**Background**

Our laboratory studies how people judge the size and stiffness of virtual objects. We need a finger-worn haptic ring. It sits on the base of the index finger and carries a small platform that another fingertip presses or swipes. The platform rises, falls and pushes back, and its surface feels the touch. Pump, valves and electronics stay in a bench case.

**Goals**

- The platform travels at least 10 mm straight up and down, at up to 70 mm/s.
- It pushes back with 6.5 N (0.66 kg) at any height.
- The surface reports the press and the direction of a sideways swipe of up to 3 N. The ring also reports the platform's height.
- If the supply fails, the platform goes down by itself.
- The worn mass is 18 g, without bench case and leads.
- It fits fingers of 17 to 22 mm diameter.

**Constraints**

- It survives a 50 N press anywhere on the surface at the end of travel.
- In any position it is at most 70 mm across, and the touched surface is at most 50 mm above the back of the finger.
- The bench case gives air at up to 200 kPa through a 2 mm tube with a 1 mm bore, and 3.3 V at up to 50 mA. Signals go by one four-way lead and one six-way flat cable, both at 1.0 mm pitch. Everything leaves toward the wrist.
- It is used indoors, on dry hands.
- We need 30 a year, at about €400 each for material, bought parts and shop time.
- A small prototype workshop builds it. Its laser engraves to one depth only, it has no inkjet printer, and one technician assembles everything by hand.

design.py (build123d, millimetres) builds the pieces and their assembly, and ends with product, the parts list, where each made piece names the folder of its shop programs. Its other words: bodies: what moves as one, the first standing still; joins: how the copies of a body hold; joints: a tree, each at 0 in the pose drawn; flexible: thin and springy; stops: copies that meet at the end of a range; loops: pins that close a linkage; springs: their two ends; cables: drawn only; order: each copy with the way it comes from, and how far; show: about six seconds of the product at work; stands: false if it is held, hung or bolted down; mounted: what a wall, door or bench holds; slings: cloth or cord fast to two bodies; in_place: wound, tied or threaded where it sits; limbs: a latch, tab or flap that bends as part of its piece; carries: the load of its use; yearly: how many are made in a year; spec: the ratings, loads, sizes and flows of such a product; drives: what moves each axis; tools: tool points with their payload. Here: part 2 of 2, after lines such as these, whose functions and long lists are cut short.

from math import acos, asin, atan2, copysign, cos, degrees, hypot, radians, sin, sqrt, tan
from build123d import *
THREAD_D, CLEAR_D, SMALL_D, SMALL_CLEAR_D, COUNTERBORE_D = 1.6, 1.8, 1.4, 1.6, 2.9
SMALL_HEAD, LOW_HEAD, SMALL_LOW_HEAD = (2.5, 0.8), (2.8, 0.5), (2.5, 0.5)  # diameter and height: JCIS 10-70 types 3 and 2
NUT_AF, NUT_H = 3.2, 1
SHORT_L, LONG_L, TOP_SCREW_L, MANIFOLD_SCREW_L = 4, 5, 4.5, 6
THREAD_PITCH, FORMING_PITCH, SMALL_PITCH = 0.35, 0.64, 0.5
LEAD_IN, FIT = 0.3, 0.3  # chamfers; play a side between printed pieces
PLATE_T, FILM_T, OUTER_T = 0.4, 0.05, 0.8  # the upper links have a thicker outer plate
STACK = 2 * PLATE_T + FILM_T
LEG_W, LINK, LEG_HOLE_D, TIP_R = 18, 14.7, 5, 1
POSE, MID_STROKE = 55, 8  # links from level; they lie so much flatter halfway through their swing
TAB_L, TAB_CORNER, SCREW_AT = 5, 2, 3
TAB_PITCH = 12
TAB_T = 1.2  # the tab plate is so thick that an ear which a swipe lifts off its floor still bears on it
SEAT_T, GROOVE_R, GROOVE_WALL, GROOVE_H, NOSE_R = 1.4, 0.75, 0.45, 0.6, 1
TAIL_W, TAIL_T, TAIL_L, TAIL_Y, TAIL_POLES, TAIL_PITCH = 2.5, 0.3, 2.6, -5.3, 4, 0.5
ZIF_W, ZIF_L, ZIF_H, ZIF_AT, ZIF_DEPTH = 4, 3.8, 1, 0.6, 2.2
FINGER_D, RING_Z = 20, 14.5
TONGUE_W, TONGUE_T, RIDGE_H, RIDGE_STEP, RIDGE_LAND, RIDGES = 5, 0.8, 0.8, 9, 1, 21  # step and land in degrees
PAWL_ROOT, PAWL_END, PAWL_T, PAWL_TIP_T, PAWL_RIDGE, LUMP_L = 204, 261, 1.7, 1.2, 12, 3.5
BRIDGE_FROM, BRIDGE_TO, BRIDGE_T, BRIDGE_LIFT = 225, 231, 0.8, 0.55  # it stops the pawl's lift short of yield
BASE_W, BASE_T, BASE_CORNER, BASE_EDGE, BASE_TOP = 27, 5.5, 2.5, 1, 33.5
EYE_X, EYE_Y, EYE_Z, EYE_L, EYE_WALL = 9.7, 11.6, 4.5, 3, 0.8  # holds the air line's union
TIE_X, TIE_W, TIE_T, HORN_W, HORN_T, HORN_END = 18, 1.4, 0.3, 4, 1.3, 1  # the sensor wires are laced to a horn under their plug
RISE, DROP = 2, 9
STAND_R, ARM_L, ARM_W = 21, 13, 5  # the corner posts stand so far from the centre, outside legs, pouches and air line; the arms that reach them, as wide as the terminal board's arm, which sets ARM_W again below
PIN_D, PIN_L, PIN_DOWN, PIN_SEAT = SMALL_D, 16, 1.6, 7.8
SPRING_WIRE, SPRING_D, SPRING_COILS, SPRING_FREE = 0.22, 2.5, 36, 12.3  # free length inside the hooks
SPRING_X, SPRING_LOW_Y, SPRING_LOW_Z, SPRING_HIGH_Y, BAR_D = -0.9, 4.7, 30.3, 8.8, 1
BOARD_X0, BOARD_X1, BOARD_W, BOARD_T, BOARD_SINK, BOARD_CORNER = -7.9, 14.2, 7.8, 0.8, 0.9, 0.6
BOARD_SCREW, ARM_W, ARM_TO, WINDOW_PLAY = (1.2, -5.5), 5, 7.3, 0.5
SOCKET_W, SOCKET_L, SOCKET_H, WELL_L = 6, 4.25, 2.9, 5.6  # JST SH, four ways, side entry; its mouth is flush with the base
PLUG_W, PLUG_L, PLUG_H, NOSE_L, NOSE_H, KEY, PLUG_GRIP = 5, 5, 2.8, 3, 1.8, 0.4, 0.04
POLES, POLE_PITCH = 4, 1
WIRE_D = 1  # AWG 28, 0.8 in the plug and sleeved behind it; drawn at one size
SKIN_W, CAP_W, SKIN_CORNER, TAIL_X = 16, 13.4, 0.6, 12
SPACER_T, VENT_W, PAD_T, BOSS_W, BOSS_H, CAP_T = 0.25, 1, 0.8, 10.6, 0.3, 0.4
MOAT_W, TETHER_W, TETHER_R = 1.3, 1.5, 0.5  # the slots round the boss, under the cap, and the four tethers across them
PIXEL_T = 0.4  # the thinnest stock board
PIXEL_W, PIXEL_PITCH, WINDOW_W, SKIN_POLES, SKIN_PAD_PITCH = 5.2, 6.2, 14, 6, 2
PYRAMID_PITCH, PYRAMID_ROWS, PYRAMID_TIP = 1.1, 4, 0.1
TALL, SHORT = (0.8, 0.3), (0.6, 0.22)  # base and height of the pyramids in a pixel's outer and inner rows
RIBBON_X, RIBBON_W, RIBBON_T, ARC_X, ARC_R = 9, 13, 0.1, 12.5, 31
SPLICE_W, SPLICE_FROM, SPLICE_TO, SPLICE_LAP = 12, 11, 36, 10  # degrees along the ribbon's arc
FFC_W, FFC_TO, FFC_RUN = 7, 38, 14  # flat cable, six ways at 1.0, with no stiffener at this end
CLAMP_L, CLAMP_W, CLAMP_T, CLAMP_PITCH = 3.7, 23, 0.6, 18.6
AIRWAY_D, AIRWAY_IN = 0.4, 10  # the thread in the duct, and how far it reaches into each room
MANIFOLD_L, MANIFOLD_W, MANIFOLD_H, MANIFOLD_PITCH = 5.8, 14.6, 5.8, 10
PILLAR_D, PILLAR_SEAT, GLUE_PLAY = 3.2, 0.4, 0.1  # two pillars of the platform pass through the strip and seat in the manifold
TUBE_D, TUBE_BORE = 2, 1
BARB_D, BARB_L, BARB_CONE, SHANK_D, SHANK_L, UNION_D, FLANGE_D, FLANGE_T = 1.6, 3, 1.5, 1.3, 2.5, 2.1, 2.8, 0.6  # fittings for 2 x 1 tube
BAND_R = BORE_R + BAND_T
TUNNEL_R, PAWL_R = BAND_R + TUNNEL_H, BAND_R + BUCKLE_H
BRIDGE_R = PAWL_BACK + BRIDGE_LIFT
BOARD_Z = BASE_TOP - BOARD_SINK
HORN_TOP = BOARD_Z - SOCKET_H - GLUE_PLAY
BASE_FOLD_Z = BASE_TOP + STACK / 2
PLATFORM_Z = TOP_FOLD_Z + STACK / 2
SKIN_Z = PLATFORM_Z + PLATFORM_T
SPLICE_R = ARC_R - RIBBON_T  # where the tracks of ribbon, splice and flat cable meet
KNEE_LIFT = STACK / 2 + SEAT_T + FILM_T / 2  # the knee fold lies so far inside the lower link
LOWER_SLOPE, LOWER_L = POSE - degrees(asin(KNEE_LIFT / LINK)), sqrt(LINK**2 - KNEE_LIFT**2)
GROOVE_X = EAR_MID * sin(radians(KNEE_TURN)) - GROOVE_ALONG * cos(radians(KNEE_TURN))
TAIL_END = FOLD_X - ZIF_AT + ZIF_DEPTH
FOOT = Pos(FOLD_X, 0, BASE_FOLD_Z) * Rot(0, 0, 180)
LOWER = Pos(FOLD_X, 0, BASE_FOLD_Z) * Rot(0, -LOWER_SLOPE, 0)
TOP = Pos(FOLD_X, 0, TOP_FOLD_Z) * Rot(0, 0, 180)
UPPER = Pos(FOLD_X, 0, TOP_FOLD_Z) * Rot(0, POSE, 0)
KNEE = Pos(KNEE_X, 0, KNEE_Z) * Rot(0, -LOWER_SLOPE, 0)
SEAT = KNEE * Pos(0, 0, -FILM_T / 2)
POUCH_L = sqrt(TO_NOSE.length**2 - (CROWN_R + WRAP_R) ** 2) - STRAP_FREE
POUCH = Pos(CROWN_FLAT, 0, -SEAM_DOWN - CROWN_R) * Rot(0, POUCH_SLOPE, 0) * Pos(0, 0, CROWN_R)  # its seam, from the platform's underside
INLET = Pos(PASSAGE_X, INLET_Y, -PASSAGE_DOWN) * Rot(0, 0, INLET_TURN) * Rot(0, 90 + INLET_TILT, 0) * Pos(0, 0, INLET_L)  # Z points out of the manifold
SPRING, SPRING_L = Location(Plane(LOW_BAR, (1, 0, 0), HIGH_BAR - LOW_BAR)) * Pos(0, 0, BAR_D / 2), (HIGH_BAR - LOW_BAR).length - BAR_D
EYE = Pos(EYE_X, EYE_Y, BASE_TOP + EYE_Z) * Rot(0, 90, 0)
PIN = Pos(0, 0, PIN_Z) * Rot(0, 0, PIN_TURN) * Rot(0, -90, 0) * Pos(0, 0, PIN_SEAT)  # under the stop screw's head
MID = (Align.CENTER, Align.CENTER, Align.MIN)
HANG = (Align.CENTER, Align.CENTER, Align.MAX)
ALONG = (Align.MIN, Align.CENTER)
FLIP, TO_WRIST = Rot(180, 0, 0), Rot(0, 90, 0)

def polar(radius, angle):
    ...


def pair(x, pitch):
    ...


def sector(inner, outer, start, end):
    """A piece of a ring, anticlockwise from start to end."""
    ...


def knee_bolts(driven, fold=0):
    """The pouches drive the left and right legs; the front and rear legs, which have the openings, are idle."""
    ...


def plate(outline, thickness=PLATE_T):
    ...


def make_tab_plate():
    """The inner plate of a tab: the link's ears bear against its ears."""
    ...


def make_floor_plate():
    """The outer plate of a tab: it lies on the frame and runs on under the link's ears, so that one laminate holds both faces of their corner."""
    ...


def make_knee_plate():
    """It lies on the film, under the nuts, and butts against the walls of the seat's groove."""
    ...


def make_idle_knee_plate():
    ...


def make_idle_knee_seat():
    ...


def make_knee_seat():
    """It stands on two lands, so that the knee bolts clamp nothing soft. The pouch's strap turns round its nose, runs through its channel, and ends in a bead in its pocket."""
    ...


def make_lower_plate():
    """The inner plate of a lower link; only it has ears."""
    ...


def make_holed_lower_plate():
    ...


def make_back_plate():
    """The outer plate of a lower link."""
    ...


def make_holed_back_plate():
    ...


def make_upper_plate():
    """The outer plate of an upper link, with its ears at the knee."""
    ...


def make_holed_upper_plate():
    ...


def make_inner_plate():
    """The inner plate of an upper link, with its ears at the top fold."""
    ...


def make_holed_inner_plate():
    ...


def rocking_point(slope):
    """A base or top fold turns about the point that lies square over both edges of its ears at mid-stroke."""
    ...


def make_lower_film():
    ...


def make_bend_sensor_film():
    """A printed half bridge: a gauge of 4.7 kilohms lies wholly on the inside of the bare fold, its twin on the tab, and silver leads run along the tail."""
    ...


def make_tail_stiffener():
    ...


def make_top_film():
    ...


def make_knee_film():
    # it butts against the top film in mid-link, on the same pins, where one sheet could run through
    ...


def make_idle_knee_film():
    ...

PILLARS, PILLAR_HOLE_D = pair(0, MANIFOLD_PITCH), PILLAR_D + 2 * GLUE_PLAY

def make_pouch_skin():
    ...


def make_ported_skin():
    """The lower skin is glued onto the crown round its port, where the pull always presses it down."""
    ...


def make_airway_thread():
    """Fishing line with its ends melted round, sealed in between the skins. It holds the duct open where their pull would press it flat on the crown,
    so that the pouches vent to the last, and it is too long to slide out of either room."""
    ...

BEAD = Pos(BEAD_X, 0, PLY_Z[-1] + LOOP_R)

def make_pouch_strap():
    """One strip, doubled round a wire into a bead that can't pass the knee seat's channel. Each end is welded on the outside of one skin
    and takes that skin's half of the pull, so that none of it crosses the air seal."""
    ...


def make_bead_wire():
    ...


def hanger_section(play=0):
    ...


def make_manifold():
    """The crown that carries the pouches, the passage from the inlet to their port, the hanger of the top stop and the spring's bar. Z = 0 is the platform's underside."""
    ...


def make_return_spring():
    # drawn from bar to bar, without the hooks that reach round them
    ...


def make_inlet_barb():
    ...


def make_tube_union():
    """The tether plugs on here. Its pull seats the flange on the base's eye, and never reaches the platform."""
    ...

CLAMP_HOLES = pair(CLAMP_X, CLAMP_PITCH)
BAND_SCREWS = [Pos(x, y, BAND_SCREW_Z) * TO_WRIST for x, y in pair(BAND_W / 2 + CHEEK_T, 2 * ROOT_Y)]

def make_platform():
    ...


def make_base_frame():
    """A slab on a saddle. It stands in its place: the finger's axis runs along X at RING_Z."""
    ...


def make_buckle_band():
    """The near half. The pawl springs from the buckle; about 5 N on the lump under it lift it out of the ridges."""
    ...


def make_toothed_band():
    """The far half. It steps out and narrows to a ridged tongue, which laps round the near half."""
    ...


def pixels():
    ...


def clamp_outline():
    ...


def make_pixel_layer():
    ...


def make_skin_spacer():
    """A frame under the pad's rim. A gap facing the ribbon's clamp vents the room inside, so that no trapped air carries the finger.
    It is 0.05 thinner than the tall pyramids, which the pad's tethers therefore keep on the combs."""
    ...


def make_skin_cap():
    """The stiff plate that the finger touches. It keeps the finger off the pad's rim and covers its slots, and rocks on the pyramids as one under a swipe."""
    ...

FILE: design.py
def make_pyramid_layer():
    """A rubber pad, Shore 40 A: a boss on four soft tethers, with conductive pyramids that point down at the combs and carry nine tenths of a press. The tall ones touch,
    the short ones join in at about 1.1 N, and all flatten as the load grows. A swipe rocks the boss, and moves an eighth of its force from the trailing pixels to the leading ones."""
    with BuildPart() as part:
        with BuildSketch() as sketch:
            RectangleRounded(SKIN_W, SKIN_W, SKIN_CORNER)
            RectangleRounded(BOSS_W + 2 * MOAT_W, BOSS_W + 2 * MOAT_W, SKIN_CORNER, mode=Mode.SUBTRACT)
            RectangleRounded(BOSS_W, BOSS_W, SKIN_CORNER)
            with PolarLocations(0, 2, angular_range=180):
                Rectangle(SKIN_W, TETHER_W)
            fillet(sketch.vertices().filter_by(lambda v: min(abs(v.X), abs(v.Y)) < TETHER_W and max(abs(v.X), abs(v.Y)) < WINDOW_W / 2), TETHER_R)
        extrude(amount=PAD_T)
        with BuildSketch(Plane.XY.offset(PAD_T)):
            RectangleRounded(BOSS_W, BOSS_W, SKIN_CORNER)
        extrude(amount=BOSS_H)
        for (base, height), rows_apart in ((TALL, PYRAMID_ROWS - 1), (SHORT, 1)):
            with BuildPart(mode=Mode.PRIVATE) as pyramid:
                with BuildSketch(Plane.XY.offset(-height)):
                    Rectangle(PYRAMID_TIP, PYRAMID_TIP)
                with BuildSketch():
                    Rectangle(base, base)
                loft()
            with pixels(), GridLocations(PYRAMID_PITCH, rows_apart * PYRAMID_PITCH, PYRAMID_ROWS, 2):
                add(pyramid.part)
    return part.part


def make_ribbon():
    """The skin's six-way lead, tracks down on the pixel layer's pads; the clamp's screws pass through its ears and take the pull.
    Ribbon, splice, tape and flat cable have their origin at the centre of their arc."""
    with BuildPart() as part:
        with BuildSketch(Plane.XZ):
            add(sector(ARC_R - RIBBON_T, ARC_R, 90 - SPLICE_FROM - SPLICE_LAP, 90))
            with Locations((0, ARC_R)):
                Rectangle(ARC_X - RIBBON_X, RIBBON_T, align=Align.MAX)
        extrude(amount=RIBBON_W / 2, both=True)
        with BuildSketch():
            end = ARC_R * sin(radians(SPLICE_FROM + SPLICE_LAP))
            Polygon((-ARC_X, -RIBBON_W / 2), (0, -RIBBON_W / 2), (end, -SPLICE_W / 2), (end, SPLICE_W / 2), (0, RIBBON_W / 2), (-ARC_X, RIBBON_W / 2), align=None)
        extrude(amount=2 * ARC_R, mode=Mode.INTERSECT)
        extrude(Pos(-ARC_X, 0, ARC_R - RIBBON_T) * clamp_outline(), amount=RIBBON_T)
    return part.part


def make_ribbon_clamp():
    return plate(clamp_outline(), CLAMP_T)


def splice_layer(inner):
    with BuildPart() as part:
        extrude(Plane.XZ * sector(inner, inner + RIBBON_T, 90 - SPLICE_TO, 90 - SPLICE_FROM), amount=SPLICE_W / 2, both=True)
    return part.part


def make_splice():
    return splice_layer(SPLICE_R - RIBBON_T)


def make_ribbon_tape():
    """Amber tape over the splice: both ends are held between two layers, so that a pull can't peel them."""
    return splice_layer(ARC_R)


def make_flat_cable():
    with BuildPart() as part:
        with BuildSketch(Plane.XZ):
            add(sector(SPLICE_R, ARC_R, 90 - FFC_TO, 90 - SPLICE_TO + SPLICE_LAP))
            with Locations(Pos(polar(SPLICE_R, 90 - FFC_TO)) * Rot(0, 0, -FFC_TO)):
                Rectangle(FFC_RUN, RIBBON_T, align=Align.MIN)
        extrude(amount=FFC_W / 2, both=True)
    return part.part


# Terminal board and lead of the bend sensors


def board_outline(play=0):
    """A stem to the lead's socket, and an arm for the screw."""
    with BuildSketch() as sketch:
        with Locations((BOARD_X0 - play, 0)):
            Rectangle(BOARD_X1 - BOARD_X0 + 2 * play, BOARD_W + 2 * play, align=ALONG)
        with Locations((BOARD_SCREW[0], 0)):
            Rectangle(ARM_W + 2 * play, ARM_TO + play, align=(Align.CENTER, Align.MAX))
        fillet(sketch.vertices(), BOARD_CORNER)
    return sketch.sketch


def make_terminal_board():
    with BuildPart() as part:
        with BuildSketch():
            add(board_outline())
            add(hanger_section(WINDOW_PLAY), mode=Mode.SUBTRACT)
            with Locations((SPRING_X, 0)):  # the window is open to the rear, for the spring
                Rectangle(SPRING_D + 2 * FIT, BOARD_W, align=(Align.CENTER, Align.MIN), mode=Mode.SUBTRACT)
            with Locations(BOARD_SCREW):
                Circle(SMALL_CLEAR_D / 2, mode=Mode.SUBTRACT)
        extrude(amount=BOARD_T)
    return part.part


def make_tail_socket():
    """The origin is the foot of its mouth; its flap clamps the tail."""
    with BuildPart() as part:
        Box(ZIF_L, ZIF_W, ZIF_H, align=(Align.MIN, Align.CENTER, Align.MIN))
        with Locations((0, 0, BASE_FOLD_Z + FILM_T / 2 - BOARD_Z - BOARD_T)):
            Box(ZIF_DEPTH, TAIL_W + GLUE_PLAY, TAIL_T - PLUG_GRIP, align=(Align.MIN, Align.CENTER, Align.MAX), mode=Mode.SUBTRACT)
    return part.part


def make_lead_tie():
    with BuildPart() as part:
        with BuildSketch(Plane.YZ):
            RectangleRounded(HORN_W + 2 * TIE_T, HORN_T + WIRE_D + 2 * TIE_T, TIE_T)
            Rectangle(HORN_W, HORN_T + WIRE_D, mode=Mode.SUBTRACT)
        extrude(amount=TIE_W / 2, both=True)
    return part.part


def plug_nose(grip=0):
    """The keyed nose of a JST SH plug; the origin is the foot of the socket's mouth."""
    with BuildPart() as part:
        with BuildSketch(Plane.YZ):
            with Locations((0, SOCKET_H / 2)):
                Rectangle(PLUG_W - 2 * KEY, NOSE_H + grip)
                Rectangle(PLUG_W, KEY, align=(Align.CENTER, Align.MAX))
        extrude(amount=-NOSE_L)
    return part.part


def make_lead_socket():
    with BuildPart() as part:
        Box(SOCKET_L, SOCKET_W, SOCKET_H, align=(Align.MAX, Align.CENTER, Align.MIN))
        add(plug_nose(), mode=Mode.SUBTRACT)
    return part.part


def make_lead_plug():
    with BuildPart() as part:
        add(plug_nose(PLUG_GRIP))
        with Locations((0, 0, SOCKET_H / 2)):
            Box(PLUG_L - NOSE_L, PLUG_W, PLUG_H, align=(Align.MIN, Align.CENTER, Align.CENTER))
    return part.part


# Standard parts


def make_screw(thread, length, head):
    head_d, head_h = head
    with BuildPart() as part:
        Cylinder(head_d / 2, head_h, align=MID)
        fillet(part.edges().group_by(Axis.Z)[-1], head_h / 2)
        Cylinder(thread / 2, length, align=HANG)
        with Locations((0, 0, head_h)), PolarLocations(0, 2, angular_range=180):
            Box(thread, thread / 4, 0.6 * head_h, align=HANG, mode=Mode.SUBTRACT)
    return part.part


def make_nut():
    with BuildPart() as part:
        with BuildSketch():
            RegularPolygon(NUT_AF / 2, 6, major_radius=False, rotation=30)
            Circle(THREAD_D / 2, mode=Mode.SUBTRACT)
        extrude(amount=NUT_H)
    return part.part


# Places of the copies
LEGS = {"right": Rot(0, 0, 0), "left": Rot(0, 0, 180), "rear": Rot(0, 0, 90), "front": Rot(0, 0, 270)}
SIDE_LEGS, SENSOR_LEGS = list(LEGS.values())[:2], list(LEGS.values())[2:]
KNEE_BOLTS = [leg * KNEE * Pos(x, y) for legs, driven in ((SIDE_LEGS, True), (SENSOR_LEGS, False)) for leg in legs for x, y in knee_bolts(driven)]
OVER, UNDER = Pos(0, 0, FILM_T / 2), Pos(0, 0, -STACK / 2)
ARC = Pos(ARC_X, 0, SKIN_Z + PIXEL_T + RIBBON_T - ARC_R)
SOCKET = Pos(BASE_W / 2, 0, BOARD_Z) * FLIP
TAIL_SOCKET = Rot(0, 0, 180) * Pos(-ZIF_AT, TAIL_Y, BOARD_Z + BOARD_T)
TIE = Pos(TIE_X, 0, HORN_TOP + (WIRE_D - HORN_T) / 2)
CLAMP_Z, CAP_Z = SKIN_Z + PIXEL_T + RIBBON_T, SKIN_Z + PIXEL_T + SPACER_T + PAD_T + BOSS_H

if __name__ == "__main__":
    tab_plate, knee_plate, knee_seat, top_film, knee_film = make_tab_plate(), make_knee_plate(), make_knee_seat(), make_top_film(), make_knee_film()
    lower_plate, holed_lower_plate, lower_film, sensor_film = make_lower_plate(), make_holed_lower_plate(), make_lower_film(), make_bend_sensor_film()
    upper_plate, holed_upper_plate, inner_plate, holed_inner_plate = make_upper_plate(), make_holed_upper_plate(), make_inner_plate(), make_holed_inner_plate()
    floor_plate, back_plate, holed_back_plate = make_floor_plate(), make_back_plate(), make_holed_back_plate()
    idle_plate, idle_seat, idle_film = make_idle_knee_plate(), make_idle_knee_seat(), make_idle_knee_film()
    stiffener, tail_socket = make_tail_stiffener(), make_tail_socket()
    pouch_strap, bead_wire = make_pouch_strap(), make_bead_wire()
    foot_screw, top_screw = make_screw(THREAD_D, LONG_L, LOW_HEAD), make_screw(SMALL_D, TOP_SCREW_L, SMALL_LOW_HEAD)
    manifold_screw = make_screw(SMALL_D, MANIFOLD_SCREW_L, SMALL_HEAD)
    small_screw, band_screw = make_screw(SMALL_D, SHORT_L, SMALL_HEAD), make_screw(SMALL_D, LONG_L, SMALL_HEAD)
    clamp_screw, knee_bolt, nut = make_screw(SMALL_D, SHORT_L, SMALL_LOW_HEAD), make_screw(THREAD_D, LONG_L, LOW_HEAD), make_nut()
    assembly = Compound(children=[
        Location() * make_base_frame(),  # Base frame-1
        Pos(0, 0, RING_Z) * make_buckle_band(),  # Buckle band-1
        Pos(0, 0, RING_Z) * make_toothed_band(),  # Toothed band-1
        *[place * band_screw for place in BAND_SCREWS],  # Band screw
        Pos(0, 0, BOARD_Z) * make_terminal_board(),  # Terminal board-1
        Pos(*BOARD_SCREW, BOARD_Z + BOARD_T) * small_screw,  # Board screw-1
        *[leg * TAIL_SOCKET * tail_socket for leg in SENSOR_LEGS],  # Tail socket
        SOCKET * make_lead_socket(),  # Lead socket-1
        SOCKET * make_lead_plug(),  # Lead plug-1
        TIE * make_lead_tie(),  # Lead tie-1
        EYE * make_tube_union(),  # Tube union-1
        PIN * make_screw(PIN_D, PIN_L, SMALL_HEAD),  # Stop screw-1
        SPRING * make_return_spring(),  # Return spring-1
        *[leg * end * OVER * tab_plate for end in (FOOT, TOP * FLIP) for leg in LEGS.values()],  # Tab plate
        *[leg * end * UNDER * floor_plate for end in (FOOT, TOP * FLIP) for leg in LEGS.values()],  # Floor plate
        *[leg * FOOT * OVER * Pos(x, y, TAB_T) * foot_screw for leg in LEGS.values() for x, y in pair(SCREW_AT, TAB_PITCH)],  # Foot screw
        *[leg * TOP * FLIP * OVER * Pos(x, y, TAB_T) * top_screw for leg in LEGS.values() for x, y in pair(SCREW_AT, TAB_PITCH)],  # Top screw
        *[leg * FOOT * lower_film for leg in SIDE_LEGS],  # Lower film
        *[leg * FOOT * sensor_film for leg in SENSOR_LEGS],  # Bend sensor film
        *[leg * FOOT * Pos(TAIL_END - TAIL_L, TAIL_Y, FILM_T / 2 - TAIL_T) * stiffener for leg in SENSOR_LEGS],  # Tail stiffener
        *[leg * LOWER * OVER * lower_plate for leg in SIDE_LEGS],  # Lower plate
        *[leg * LOWER * OVER * holed_lower_plate for leg in SENSOR_LEGS],  # Holed lower plate
        *[leg * LOWER * UNDER * back_plate for leg in SIDE_LEGS],  # Back plate
        *[leg * LOWER * UNDER * holed_back_plate for leg in SENSOR_LEGS],  # Holed back plate
        *[leg * UPPER * OVER * upper_plate for leg in SIDE_LEGS],  # Upper plate
        *[leg * UPPER * OVER * holed_upper_plate for leg in SENSOR_LEGS],  # Holed upper plate
        *[leg * UPPER * UNDER * inner_plate for leg in SIDE_LEGS],  # Inner plate
        *[leg * UPPER * UNDER * holed_inner_plate for leg in SENSOR_LEGS],  # Holed inner plate
        *[leg * TOP * FLIP * top_film for leg in LEGS.values()],  # Top film
        *[leg * KNEE * knee_film for leg in SIDE_LEGS],  # Knee film
        *[leg * KNEE * idle_film for leg in SENSOR_LEGS],  # Idle knee film
        *[leg * KNEE * OVER * knee_plate for leg in SIDE_LEGS],  # Knee plate
        *[leg * KNEE * OVER * idle_plate for leg in SENSOR_LEGS],  # Idle knee plate
        *[leg * SEAT * knee_seat for leg in SIDE_LEGS],  # Knee seat
        *[leg * SEAT * idle_seat for leg in SENSOR_LEGS],  # Idle knee seat
        *[place * Pos(0, 0, -KNEE_LIFT - STACK / 2) * FLIP * knee_bolt for place in KNEE_BOLTS],  # Knee bolt
        *[place * Pos(0, 0, STACK / 2) * nut for place in KNEE_BOLTS],  # Knee nut
        Pos(0, 0, PLATFORM_Z) * make_pouch_skin(),  # Pouch skin-1
        Pos(0, 0, PLATFORM_Z) * make_ported_skin(),  # Ported skin-1
        Pos(0, 0, PLATFORM_Z) * make_airway_thread(),  # Airway thread-1
        *[leg * SEAT * pouch_strap for leg in SIDE_LEGS],  # Pouch strap
        *[leg * SEAT * BEAD * bead_wire for leg in SIDE_LEGS],  # Bead wire
        Pos(0, 0, PLATFORM_Z) * make_platform(),  # Platform-1
        Pos(0, 0, PLATFORM_Z) * make_manifold(),  # Manifold-1
        Pos(0, 0, PLATFORM_Z) * INLET * make_inlet_barb(),  # Inlet barb-1
        *[Pos(x, y, PLATFORM_Z - MANIFOLD_H) * FLIP * manifold_screw for x, y in PILLARS],  # Manifold screw
        Pos(0, 0, SKIN_Z) * make_pixel_layer(),  # Pixel layer-1
        Pos(0, 0, SKIN_Z + PIXEL_T) * make_skin_spacer(),  # Skin spacer-1
        Pos(0, 0, SKIN_Z + PIXEL_T + SPACER_T) * make_pyramid_layer(),  # Pyramid layer-1
        Pos(0, 0, CAP_Z) * make_skin_cap(),  # Skin cap-1
        ARC * make_ribbon(),  # Ribbon-1
        ARC * make_ribbon_tape(),  # Ribbon tape-1
        Pos(0, 0, CLAMP_Z) * make_ribbon_clamp(),  # Ribbon clamp-1
        *[Pos(x, y, CLAMP_Z + CLAMP_T) * clamp_screw for x, y in CLAMP_HOLES],  # Clamp screw
        ARC * make_splice(),  # Splice-1
        ARC * make_flat_cable(),  # Flat cable-1
    ])


# Motion
BASE_PIVOT, TOP_PIVOT, KNEE_PIVOT = FOOT * rocking_point(LOWER_SLOPE), TOP * FLIP * rocking_point(POSE), SEAT * Pos(GROOVE_X, 0, GROOVE_R)


def steepness(lift):
    """How far the lower and the upper link stand up from level at that lift, from pivot to pivot."""
    lower, upper = [(KNEE_PIVOT.position - end.position).length for end in (BASE_PIVOT, TOP_PIVOT)]
    span = TOP_PIVOT.position - BASE_PIVOT.position + Vector(0, 0, lift)
    lean = atan2(span.X, span.Z)
    return [90 - degrees(acos((a**2 + span.length**2 - b**2) / (2 * a * span.length)) + side * lean) for a, b, side in ((lower, upper, 1), (upper, lower, -1))]


OPENS = [top - pose for top, pose in zip(steepness(RISE), steepness(0))]
SHUTS = [pose - bottom for pose, bottom in zip(steepness(0), steepness(-DROP))]
PAWL_HINGE = polar(PAWL_R + PAWL_T / 2, PAWL_ROOT + (PAWL_END - PAWL_ROOT) / 6)  # a leaf that bends turns about a point a sixth along it
PAWL_BOX = [[-TONGUE_W / 2 - FIT / 2, polar(BRIDGE_R, BRIDGE_TO).X, -RING_Z - FIT], [TONGUE_W / 2 + FIT / 2, LUMP_L, -BAND_R - FIT / 2]]


def spot(frame, x=0, y=0, z=0):
    return list((frame * Pos(x, y, z)).position)


def way(frame, x=0, y=0, z=0):
    return [round(v, 6) for v in (frame * Pos(x, y, z)).position - frame.position]


def two(piece, k):
    return [f"{piece}-{2 * k + 1}", f"{piece}-{2 * k + 2}"]


def fold(name, on, moves, leg, frame, limits, film):
    return {"name": name, "type": "hinge", "on": on, "moves": moves, "at": spot(leg * frame), "axis": way(leg, y=1), "range": limits, "flexes": film}


def laminated(plates, frame):
    """A plate is laid on each face of the film."""
    return [{"put": [copy], "path": [way(frame, x=PLATE_T / 2, z=side * PLATE_T / 2), way(frame, y=LEG_W)]} for copy, side in zip(plates, (1, -1))]


UP, DOWN, WRIST = [0, 0, 1], [0, 0, -1], [1, 0, 0]
SKINS = ["Pouch skin-1", "Ported skin-1"]
bodies = {
    "base": ["Base frame-1"],
    "platform": ["Platform-1", "Manifold-1", "Inlet barb-1", *two("Manifold screw", 0), *SKINS, "Airway thread-1", "Pixel layer-1", "Skin spacer-1", "Pyramid layer-1", "Skin cap-1",
                 "Ribbon-1", "Ribbon tape-1", "Ribbon clamp-1", *two("Clamp screw", 0), "Splice-1", "Flat cable-1"],
}
joints = [{"name": "lift", "type": "slide", "on": "base", "moves": "platform", "at": [0, 0, PLATFORM_Z], "axis": UP, "range": [-DROP, RISE]}]

joins = [
    ["Toothed band-1", "Buckle band-1", "snap"],  # a ratchet: the bands flex to fingers of 16 to 23 mm, ridges 19 to 7; listed at 20
    *[[socket, "Terminal board-1", "solder"] for socket in ("Lead socket-1", *two("Tail socket", 0))],
    ["Lead plug-1", "Lead socket-1", "press"],  # the connector's own friction lock
    ["Lead tie-1", "Base frame-1", "tie"],
    ["Tube union-1", "Base frame-1", "glue"],
    ["Inlet barb-1", "Manifold-1", "glue"],
    ["Pixel layer-1", "Platform-1", "glue"],
    ["Skin spacer-1", "Pixel layer-1", "glue"],
    ["Pyramid layer-1", "Skin spacer-1", "glue"],
    ["Skin cap-1", "Pyramid layer-1", "glue"],
    [*SKINS, "weld"],
    ["Ported skin-1", "Manifold-1", "glue"],
    ["Ribbon tape-1", "Ribbon-1", "glue"],
    ["Ribbon tape-1", "Flat cable-1", "glue"],
    # adhesive that conducts only through its thickness
    ["Ribbon-1", "Pixel layer-1", "glue"],
    ["Splice-1", "Ribbon-1", "glue"],
    ["Flat cable-1", "Splice-1", "glue"],
]
loops, slings, aside, lower_legs, upper_legs, straps, knees = [], [], [], [], [], [], []
for k, (name, leg) in enumerate(LEGS.items()):
    driven = k < len(SIDE_LEGS)
    lower, upper, tab = f"{name} lower link", f"{name} upper link", f"{name} knee tab"
    at_base, at_top = f"Lower film-{k + 1}" if driven else f"Bend sensor film-{k - 1}", f"Top film-{k + 1}"
    lower_plates = [f"Lower plate-{k + 1}", f"Back plate-{k + 1}"] if driven else [f"Holed lower plate-{k - 1}", f"Holed back plate-{k - 1}"]
    upper_plates = [f"Upper plate-{k + 1}", f"Inner plate-{k + 1}"] if driven else [f"Holed upper plate-{k - 1}", f"Holed inner plate-{k - 1}"]
    foot_plates, top_plates = [[f"Tab plate-{n}", f"Floor plate-{n}"] for n in (k + 1, k + 5)]
    at_knee, *knee_plates = [f"Knee {layer}-{k + 1}" if driven else f"Idle knee {layer}-{k - 1}" for layer in ("film", "plate", "seat")]
    bodies["platform"] += top_plates + two("Top screw", k)
    bodies[lower] = [*lower_plates, at_base, *two("Knee bolt", k), *two("Knee nut", k)]
    bodies[upper] = [*upper_plates, at_top]
    bodies[tab] = [*knee_plates, at_knee]
    for sheet, plates in ((at_base, foot_plates + lower_plates), (at_top, top_plates + upper_plates), (at_knee, upper_plates + knee_plates)):
        joins += [[copy, sheet, "glue"] for copy in plates]
    joints += [
        fold(f"{name} base fold", "base", lower, leg, BASE_PIVOT, [-OPENS[0], SHUTS[0]], at_base),
        fold(f"{name} top fold", "platform", upper, leg, TOP_PIVOT, [-SHUTS[1], OPENS[1]], at_top),
        fold(f"{name} knee", upper, tab, leg, KNEE_PIVOT, [-sum(OPENS), sum(SHUTS)], at_knee),
    ]
    loops += [{"between": [lower, tab], "at": spot(leg * KNEE, x, y, z), "axis": way(leg * KNEE, z=1)} for (x, y), z in zip(knee_bolts(driven), (STACK / 2, FILM_T))]
    lower_steps = [{"put": [at_base]}, *laminated(lower_plates, leg * LOWER), *laminated(foot_plates, leg * FOOT)]
    outer, inner = laminated(upper_plates, leg * UPPER)
    # The seat is bonded on last, on the same pins, once the knee is folded.
    upper_steps = [{"put": [at_top]}, outer, {"put": [at_knee], "from": way(leg, y=1), "travel": LEG_W}, inner, *laminated(top_plates, leg * TOP * FLIP),
                   *laminated(knee_plates[:1], leg * KNEE), {"put": knee_plates[1:], "from": way(leg * KNEE, z=-1), "travel": 5}]
    if driven:
        strap, wire = f"Pouch strap-{k + 1}", f"Bead wire-{k + 1}"
        bodies[tab] += [strap, wire]
        slings.append([strap, "platform", tab])
        joins += [[skin, strap, "weld"] for skin in SKINS] + [[wire, strap, "glue"]]
        straps += [{"put": [strap], "from": way(leg * POUCH, x=1), "travel": 10}, {"put": [wire], "from": way(leg, y=1), "travel": LEG_W}]
    else:
        backing = f"Tail stiffener-{k - 1}"
        joins += [[backing, at_base, "glue"], [backing, f"Tail socket-{k - 1}", "press"]]  # the socket's flap presses the tail onto its contacts
        lower_steps.append({"put": [backing], "from": DOWN, "travel": 5})
    aside += [{"group": f"{name} lower laminate", "steps": lower_steps}, {"group": f"{name} upper laminate", "steps": upper_steps}]
    lower_legs += [{"put": [f"@{name} lower laminate"], "path": [way(leg, x=TAIL_L), way(leg, z=LINK)]}, {"put": two("Foot screw", k), "from": UP, "travel": 30}]
    upper_legs += [{"put": [f"@{name} upper laminate"], "from": DOWN, "travel": 20}, {"put": two("Top screw", k), "from": DOWN, "travel": 20}]
    knees += [
        {"put": two("Knee nut", k), "from": way(leg * KNEE, x=1), "travel": 10},
        {"put": two("Knee bolt", k), "from": way(leg * KNEE, z=-1), "travel": 10},
    ]

# Supplies. Pump, valves, converters and the stop switch stand in a bench case, which is left out.
# Air, 0 to 200 kPa: relieving regulator > clear tether > union > black loop > manifold > port and duct > both pouches. The stop switch or a power cut vents the line.
# 3.3 V, 1 mA, bend sensors: four black wires (rear, 3.3 V, ground, front) > socket > terminal board > a tail socket for each sensor.
# 3.3 V, 2 mA, skin: flat cable (two pixels, 3.3 V, guard, two pixels) > splice > ribbon > pixel layer.
AIR_IN = Pos(0, 0, PLATFORM_Z) * INLET
PLUG_BACK = SOCKET * Pos(PLUG_L - NOSE_L, 0, SOCKET_H / 2)
TRACK_PATH = [(Pos(RIBBON_X - ARC_X, 0, ARC_R), SKIN_PAD_PITCH), (Pos(0, 0, ARC_R), SKIN_PAD_PITCH),
              *[(Rot(0, turn, 0) * Pos(0, 0, ARC_R), pitch) for turn, pitch in ((SPLICE_FROM + SPLICE_LAP, SKIN_PAD_PITCH), (SPLICE_TO - SPLICE_LAP, POLE_PITCH), (FFC_TO, POLE_PITCH))],
              (Rot(0, FFC_TO, 0) * Pos(FFC_RUN, 0, ARC_R), POLE_PITCH)]
WIRE_RUNS = [  # on their way to the wrist: x, y, z and the fall there
    [(24, -1.5, 29.5, 0.15), (42, -1.5, 24, 0.35), (60, -2, 17, 0.4)],
    [(24, -0.5, 30, 0.1), (42, -0.5, 27.5, 0.25), (60, -1, 20, 0.5)],
    [(24, 0.6, 30, 0.1), (42, 1, 28, 0.1), (60, 2, 25, 0.3)],
    [(24, 1.6, 31, 0), (42, 2, 32, 0), (60, 4, 28, 0.5)],
]
WIRE_YS = [(k - (POLES - 1) / 2) * POLE_PITCH for k in range(POLES)]
# 45 of black polyurethane tube wind round the middle posts, inside the legs. The loop hangs clear, bends to R5 at the least and bears up with 0.05 N at most
TUBE_LOOP = [("platform", (-7, -13.5, 49.5), (-0.7, 0.2, -0.7)), ("base", (-9.7, -2, 41), (0.3, 0.9, -0.3)), ("base", (-0.5, 9.6, 38.2), (0.9, 0.5, 0))]
TUBE_RUN = [(25, 13, 34, 0.1), (45, 12, 34.5, 0), (60, 12, 32, 0.4)]
cables = [
    {"d": TUBE_D, "finish": "black rubber", "through": [
        ["platform", spot(AIR_IN, z=BARB_L), way(AIR_IN, z=1)], *[[body, list(at), list(along)] for body, at, along in TUBE_LOOP], ["base", spot(EYE, z=-FLANGE_T - BARB_L), WRIST]]},
    {"d": TUBE_D, "finish": "clear", "through": [["base", spot(EYE, z=EYE_L + BARB_L), WRIST], *[["base", [x, y, z], [1, 0, -fall]] for x, y, z, fall in TUBE_RUN]]},
    *[{"d": WIRE_D, "finish": "black rubber", "through": [
        ["base", spot(PLUG_BACK, y=-across), WRIST], ["base", spot(TIE, y=across, z=HORN_T / 2), WRIST], *[["base", [x, y, z], [1, 0, -fall]] for x, y, z, fall in run]]}
      for across, run in zip(WIRE_YS, WIRE_RUNS)],
    *[{"d": RIBBON_T, "finish": "#c9c5c8 plastic", "through": [
        *[["platform", spot(ARC * frame, y=offset * pitch, z=-RIBBON_T / 2), way(frame, x=1)] for frame, pitch in TRACK_PATH], ["base", [60, offset * POLE_PITCH, 21], [0.5, 0, -1]]]}
      for offset in [k - (SKIN_POLES - 1) / 2 for k in range(SKIN_POLES)]],
]

BLACK, PLATE, FILM = "#1c1d20 plastic", "#2b2c2f plastic", "#141414 plastic"


def made(material, finish, *names, **more):
    return {name: {"folder": name.lower().replace(" ", "_"), "material": material, "finish": finish, **more} for name in names}


def fastener(name, thread, length, pitch, finish, grams, plain=0):
    return {"bought": name, "material": "cold-heading steel C10C", "finish": finish, "grams": grams,
            "threads": [{"male": True, "d": thread, "pitch": pitch, "from": [0, 0, -plain], "to": [0, 0, -length]}]}


def forming_screw(thread, length, finish, grams, head="pan"):
    pitch = SMALL_PITCH if thread == SMALL_D else FORMING_PITCH
    return fastener(f"thread-forming {head} head screw for plastics {thread}x{length}", thread, length, -pitch, finish, grams)


product = {
    "name": "Origami haptic ring",
    "yearly": 30,
    "pieces": {
        **made("PA12", BLACK, "Base frame", "Platform"),
        **made("PA12", BLACK, "Buckle band", "Toothed band", flexible=True),
        **made("resin", BLACK, "Manifold"),
        **made("G10 laminate", PLATE, "Tab plate", "Floor plate", "Knee plate", "Idle knee plate", "Lower plate", "Holed lower plate", "Back plate", "Holed back plate",
               "Upper plate", "Holed upper plate", "Inner plate", "Holed inner plate"),
        **made("aluminium 7075-T6", "black anodised aluminium", "Knee seat"),
        **made("aluminium 6061-T6", "black anodised aluminium", "Idle knee seat"),
        **made("polyimide film", FILM, "Lower film", "Bend sensor film", "Top film", "Knee film", "Idle knee film", flexible=True),
        **made("PET", FILM, "Tail stiffener"),
        **made("fabric", "#cfc44e plastic", "Pouch skin", "Ported skin", "Pouch strap", flexible=True),
        **made("stainless steel 304", "stainless steel", "Bead wire", "Return spring"),
        **made("phenolic laminate", "#c9c5c8 plastic", "Ribbon clamp"),
        **made("FR4", BLACK, "Terminal board"),
        **made("FR4", "#c9c5c8 plastic", "Pixel layer"),
        **made("PET", "#c9c5c8 plastic", "Skin spacer"),
        **made("rubber NBR", "#c9c5c8 plastic", "Pyramid layer"),
        **made("phenolic laminate", "#85848a plastic", "Skin cap"),
        **made("PET", "#a9a9b0 plastic", "Ribbon", flexible=True),
        **made("PET", "#c8863c plastic", "Splice", "Ribbon tape", flexible=True),
        "Flat cable": {"bought": "flat flexible cable, 6 ways, 1.0 mm pitch, 50 V 0.5 A", "material": "PET", "finish": "#e4e6ea plastic", "grams": 0.08, "flexible": True},
        "Lead socket": {"bought": "JST SH socket SM04B-SRSS-TB, 50 V 1 A", "material": "PA6", "finish": "ivory plastic", "grams": 0.08},
        "Lead plug": {"bought": "JST SH plug SHR-04V-S, 50 V 1 A", "material": "PBT-GF30", "finish": "ivory plastic", "grams": 0.06},
        "Tail socket": {"bought": "Hirose FH34SRJ-4S-0.5SH flat cable socket with locking flap, 50 V 0.5 A", "material": "PBT-GF30", "finish": "black plastic", "grams": 0.03},
        "Lead tie": {"bought": "waxed lacing cord 1.4 x 0.3", "material": "fabric", "finish": "black plastic", "grams": 0.01, "flexible": True},
        "Airway thread": {"bought": f"nylon monofilament fishing line {AIRWAY_D}", "material": "PA6", "finish": "clear", "grams": 0.004, "flexible": True},
        "Inlet barb": {"bought": "glue-in hose barb for 2 x 1 tube, 7 bar", "material": "stainless steel 304", "finish": "stainless steel", "grams": 0.04},
        "Tube union": {"bought": "flanged barbed bulkhead union for 2 x 1 tube, 7 bar", "material": "stainless steel 304", "finish": "stainless steel", "grams": 0.14},
        "Stop screw": fastener(f"thread-forming pan head screw for plastics {PIN_D}x{PIN_L}, part-threaded", PIN_D, PIN_L, -SMALL_PITCH, "blackened steel", 0.2, plain=PIN_L - SHORT_L),
        "Clamp screw": fastener(f"thread-forming low pan head screw for plastics {SMALL_D}x{SHORT_L}", SMALL_D, SHORT_L, -SMALL_PITCH, "zinc steel", 0.05),
        "Foot screw": forming_screw(THREAD_D, LONG_L, "zinc steel", 0.09, head="low pan"),
        "Board screw": forming_screw(SMALL_D, SHORT_L, "blackened steel", 0.06),
        "Top screw": forming_screw(SMALL_D, TOP_SCREW_L, "blackened steel", 0.06, head="low pan"),
        "Band screw": forming_screw(SMALL_D, LONG_L, "blackened steel", 0.07),
        "Manifold screw": forming_screw(SMALL_D, MANIFOLD_SCREW_L, "blackened steel", 0.08),
        "Knee bolt": fastener(f"low pan head screw JCIS 10-70 M1.6x{LONG_L} with locking patch", THREAD_D, LONG_L, THREAD_PITCH, "blackened steel", 0.08),
        "Knee nut": {"bought": "ISO4035 M1.6", "finish": "blackened steel"},
    },
    "bodies": bodies,
    "joins": joins,
    "joints": joints,
    "loops": loops,
    "slings": slings,
    "springs": [{"copy": "Return spring-1", "from": ["base", spot(SPRING)], "to": ["platform", spot(SPRING, z=SPRING_L)]}],
    "limbs": [{"name": "pawl", "of": "Buckle band-1", "box": PAWL_BOX, "at": [0, PAWL_HINGE.X, PAWL_HINGE.Y + RING_Z], "axis": [-1, 0, 0], "range": [0, 8]}],
    "stops": [
        {"joint": "lift", "at": -DROP, "between": ["Manifold-1", "Base frame-1"]},
        {"joint": "lift", "at": -DROP, "between": ["Platform-1", "Base frame-1"]},
        {"joint": "lift", "at": RISE, "between": ["Manifold-1", "Stop screw-1"]},
    ],
    # Newtons at the platform at 180 and 200 kPa, less spring and friction, at the bottom of the stroke, where the lift is weakest; as drawn, 150 kPa gives 8.
    # Straps, laps, knee seats and driven links are sized for 140 N a strap, with the pouches stalled on the bottom stop. The posts take the rest of a squeeze.
    "drives": [{"joint": "lift", "by": ["Ported skin-1", "Pouch strap-1"], "rated": 7.5, "peak": 8.3, "speed": 70}],
    "tools": [{"on": "Skin cap-1", "at": [0, 0, CAP_Z + CAP_T], "payload_kg": 0.66}],
    "carries": [{"on": ["Skin cap-1"], "newtons": 6.5}],
    "cables": cables,
    "order": [
        {"group": "band", "steps": [{"put": ["Buckle band-1"]}, {"put": ["Toothed band-1"], "in_place": "threaded"}]},
        {"put": ["Base frame-1"]},
        {"put": ["@band"], "from": DOWN, "travel": 12},
        {"put": two("Band screw", 0), "from": WRIST, "travel": 20},
        {"group": "board", "steps": [{"put": ["Terminal board-1"]}, {"put": ["Lead socket-1"], "from": DOWN, "travel": 5}, {"put": two("Tail socket", 0), "from": UP, "travel": 5}]},
        {"put": ["@board"], "from": UP, "travel": 20},
        {"put": ["Board screw-1"], "from": UP, "travel": 20},
        *aside,
        *lower_legs,
        {"put": ["Tube union-1"], "from": way(EYE, z=-1), "travel": 10},
        # The spring is hooked into its well now, and onto the manifold with tweezers once the stop screw is in.
        {"put": ["Return spring-1"], "from": way(SPRING, z=1), "travel": 20},
        # The air drive is one spare part, held only by screws. Its straps are welded on flat, on a jig that sets the length from bead to bead.
        # The sealing masks stay in the rooms until then, so that welding the laps can't close them.
        {"group": "pouches", "steps": [{"put": ["Ported skin-1"]}, *[{"put": [copy], "from": UP, "travel": 10} for copy in ("Airway thread-1", "Pouch skin-1")], *straps]},
        {"group": "air drive", "steps": [{"put": ["Manifold-1"]}, {"put": ["Inlet barb-1"], "from": way(INLET, z=1), "travel": 10}, {"put": ["@pouches"], "from": UP, "travel": 20}]},
        {"group": "head", "steps": [
            {"put": ["Platform-1"]},
            *upper_legs,
            {"put": ["@air drive"], "from": DOWN, "travel": 20},
            {"put": two("Manifold screw", 0), "from": DOWN, "travel": 20}]},
        {"put": ["@head"], "from": UP, "travel": 30},
        *knees,
        {"put": ["Stop screw-1"], "from": way(PIN, z=1), "travel": 30},
        {"group": "skin", "steps": [
            {"put": ["Pixel layer-1"]},
            *[{"put": [copy], "from": UP, "travel": 5} for copy in ("Skin spacer-1", "Pyramid layer-1", "Skin cap-1", "Ribbon-1")],
            {"put": ["Splice-1"], "from": DOWN, "travel": 5},
            *[{"put": [copy], "from": UP, "travel": 5} for copy in ("Flat cable-1", "Ribbon tape-1")]]},
        {"put": ["@skin"], "from": UP, "travel": 10},
        {"put": ["Ribbon clamp-1"], "from": UP, "travel": 10},
        {"put": two("Clamp screw", 0), "from": UP, "travel": 10},
        {"put": ["Lead plug-1"], "from": WRIST, "travel": 10},
        {"put": ["Lead tie-1"], "in_place": "tied"},
    ],
    # The air lifts the platform; the spring brings it down.
    "show": [{"move": {"lift": height}, "seconds": seconds} for height, seconds in ((2, 0.7), (-4, 1), (2, 0.7), (-8.8, 1.3), (-5, 0.4), (-8.8, 0.4), (0, 1.3))],
    "stands": False,
    "mounted": ["Base frame-1"],  # strapped to a finger by its band
    "spec": {
        "grams": 18,
        "volts": 3.3,
        "loads": [{"joint": "lift", "newtons": 50}],  # a finger's full force against the stops
        "flows": [{"of": "air", "bar": 2, "in": spot(AIR_IN, z=BARB_L - 1), "out": spot(Pos(0, 0, PLATFORM_Z) * leg * POUCH, POUCH_L / 2), "bore": 0.8} for leg in SIDE_LEGS],
    },
}
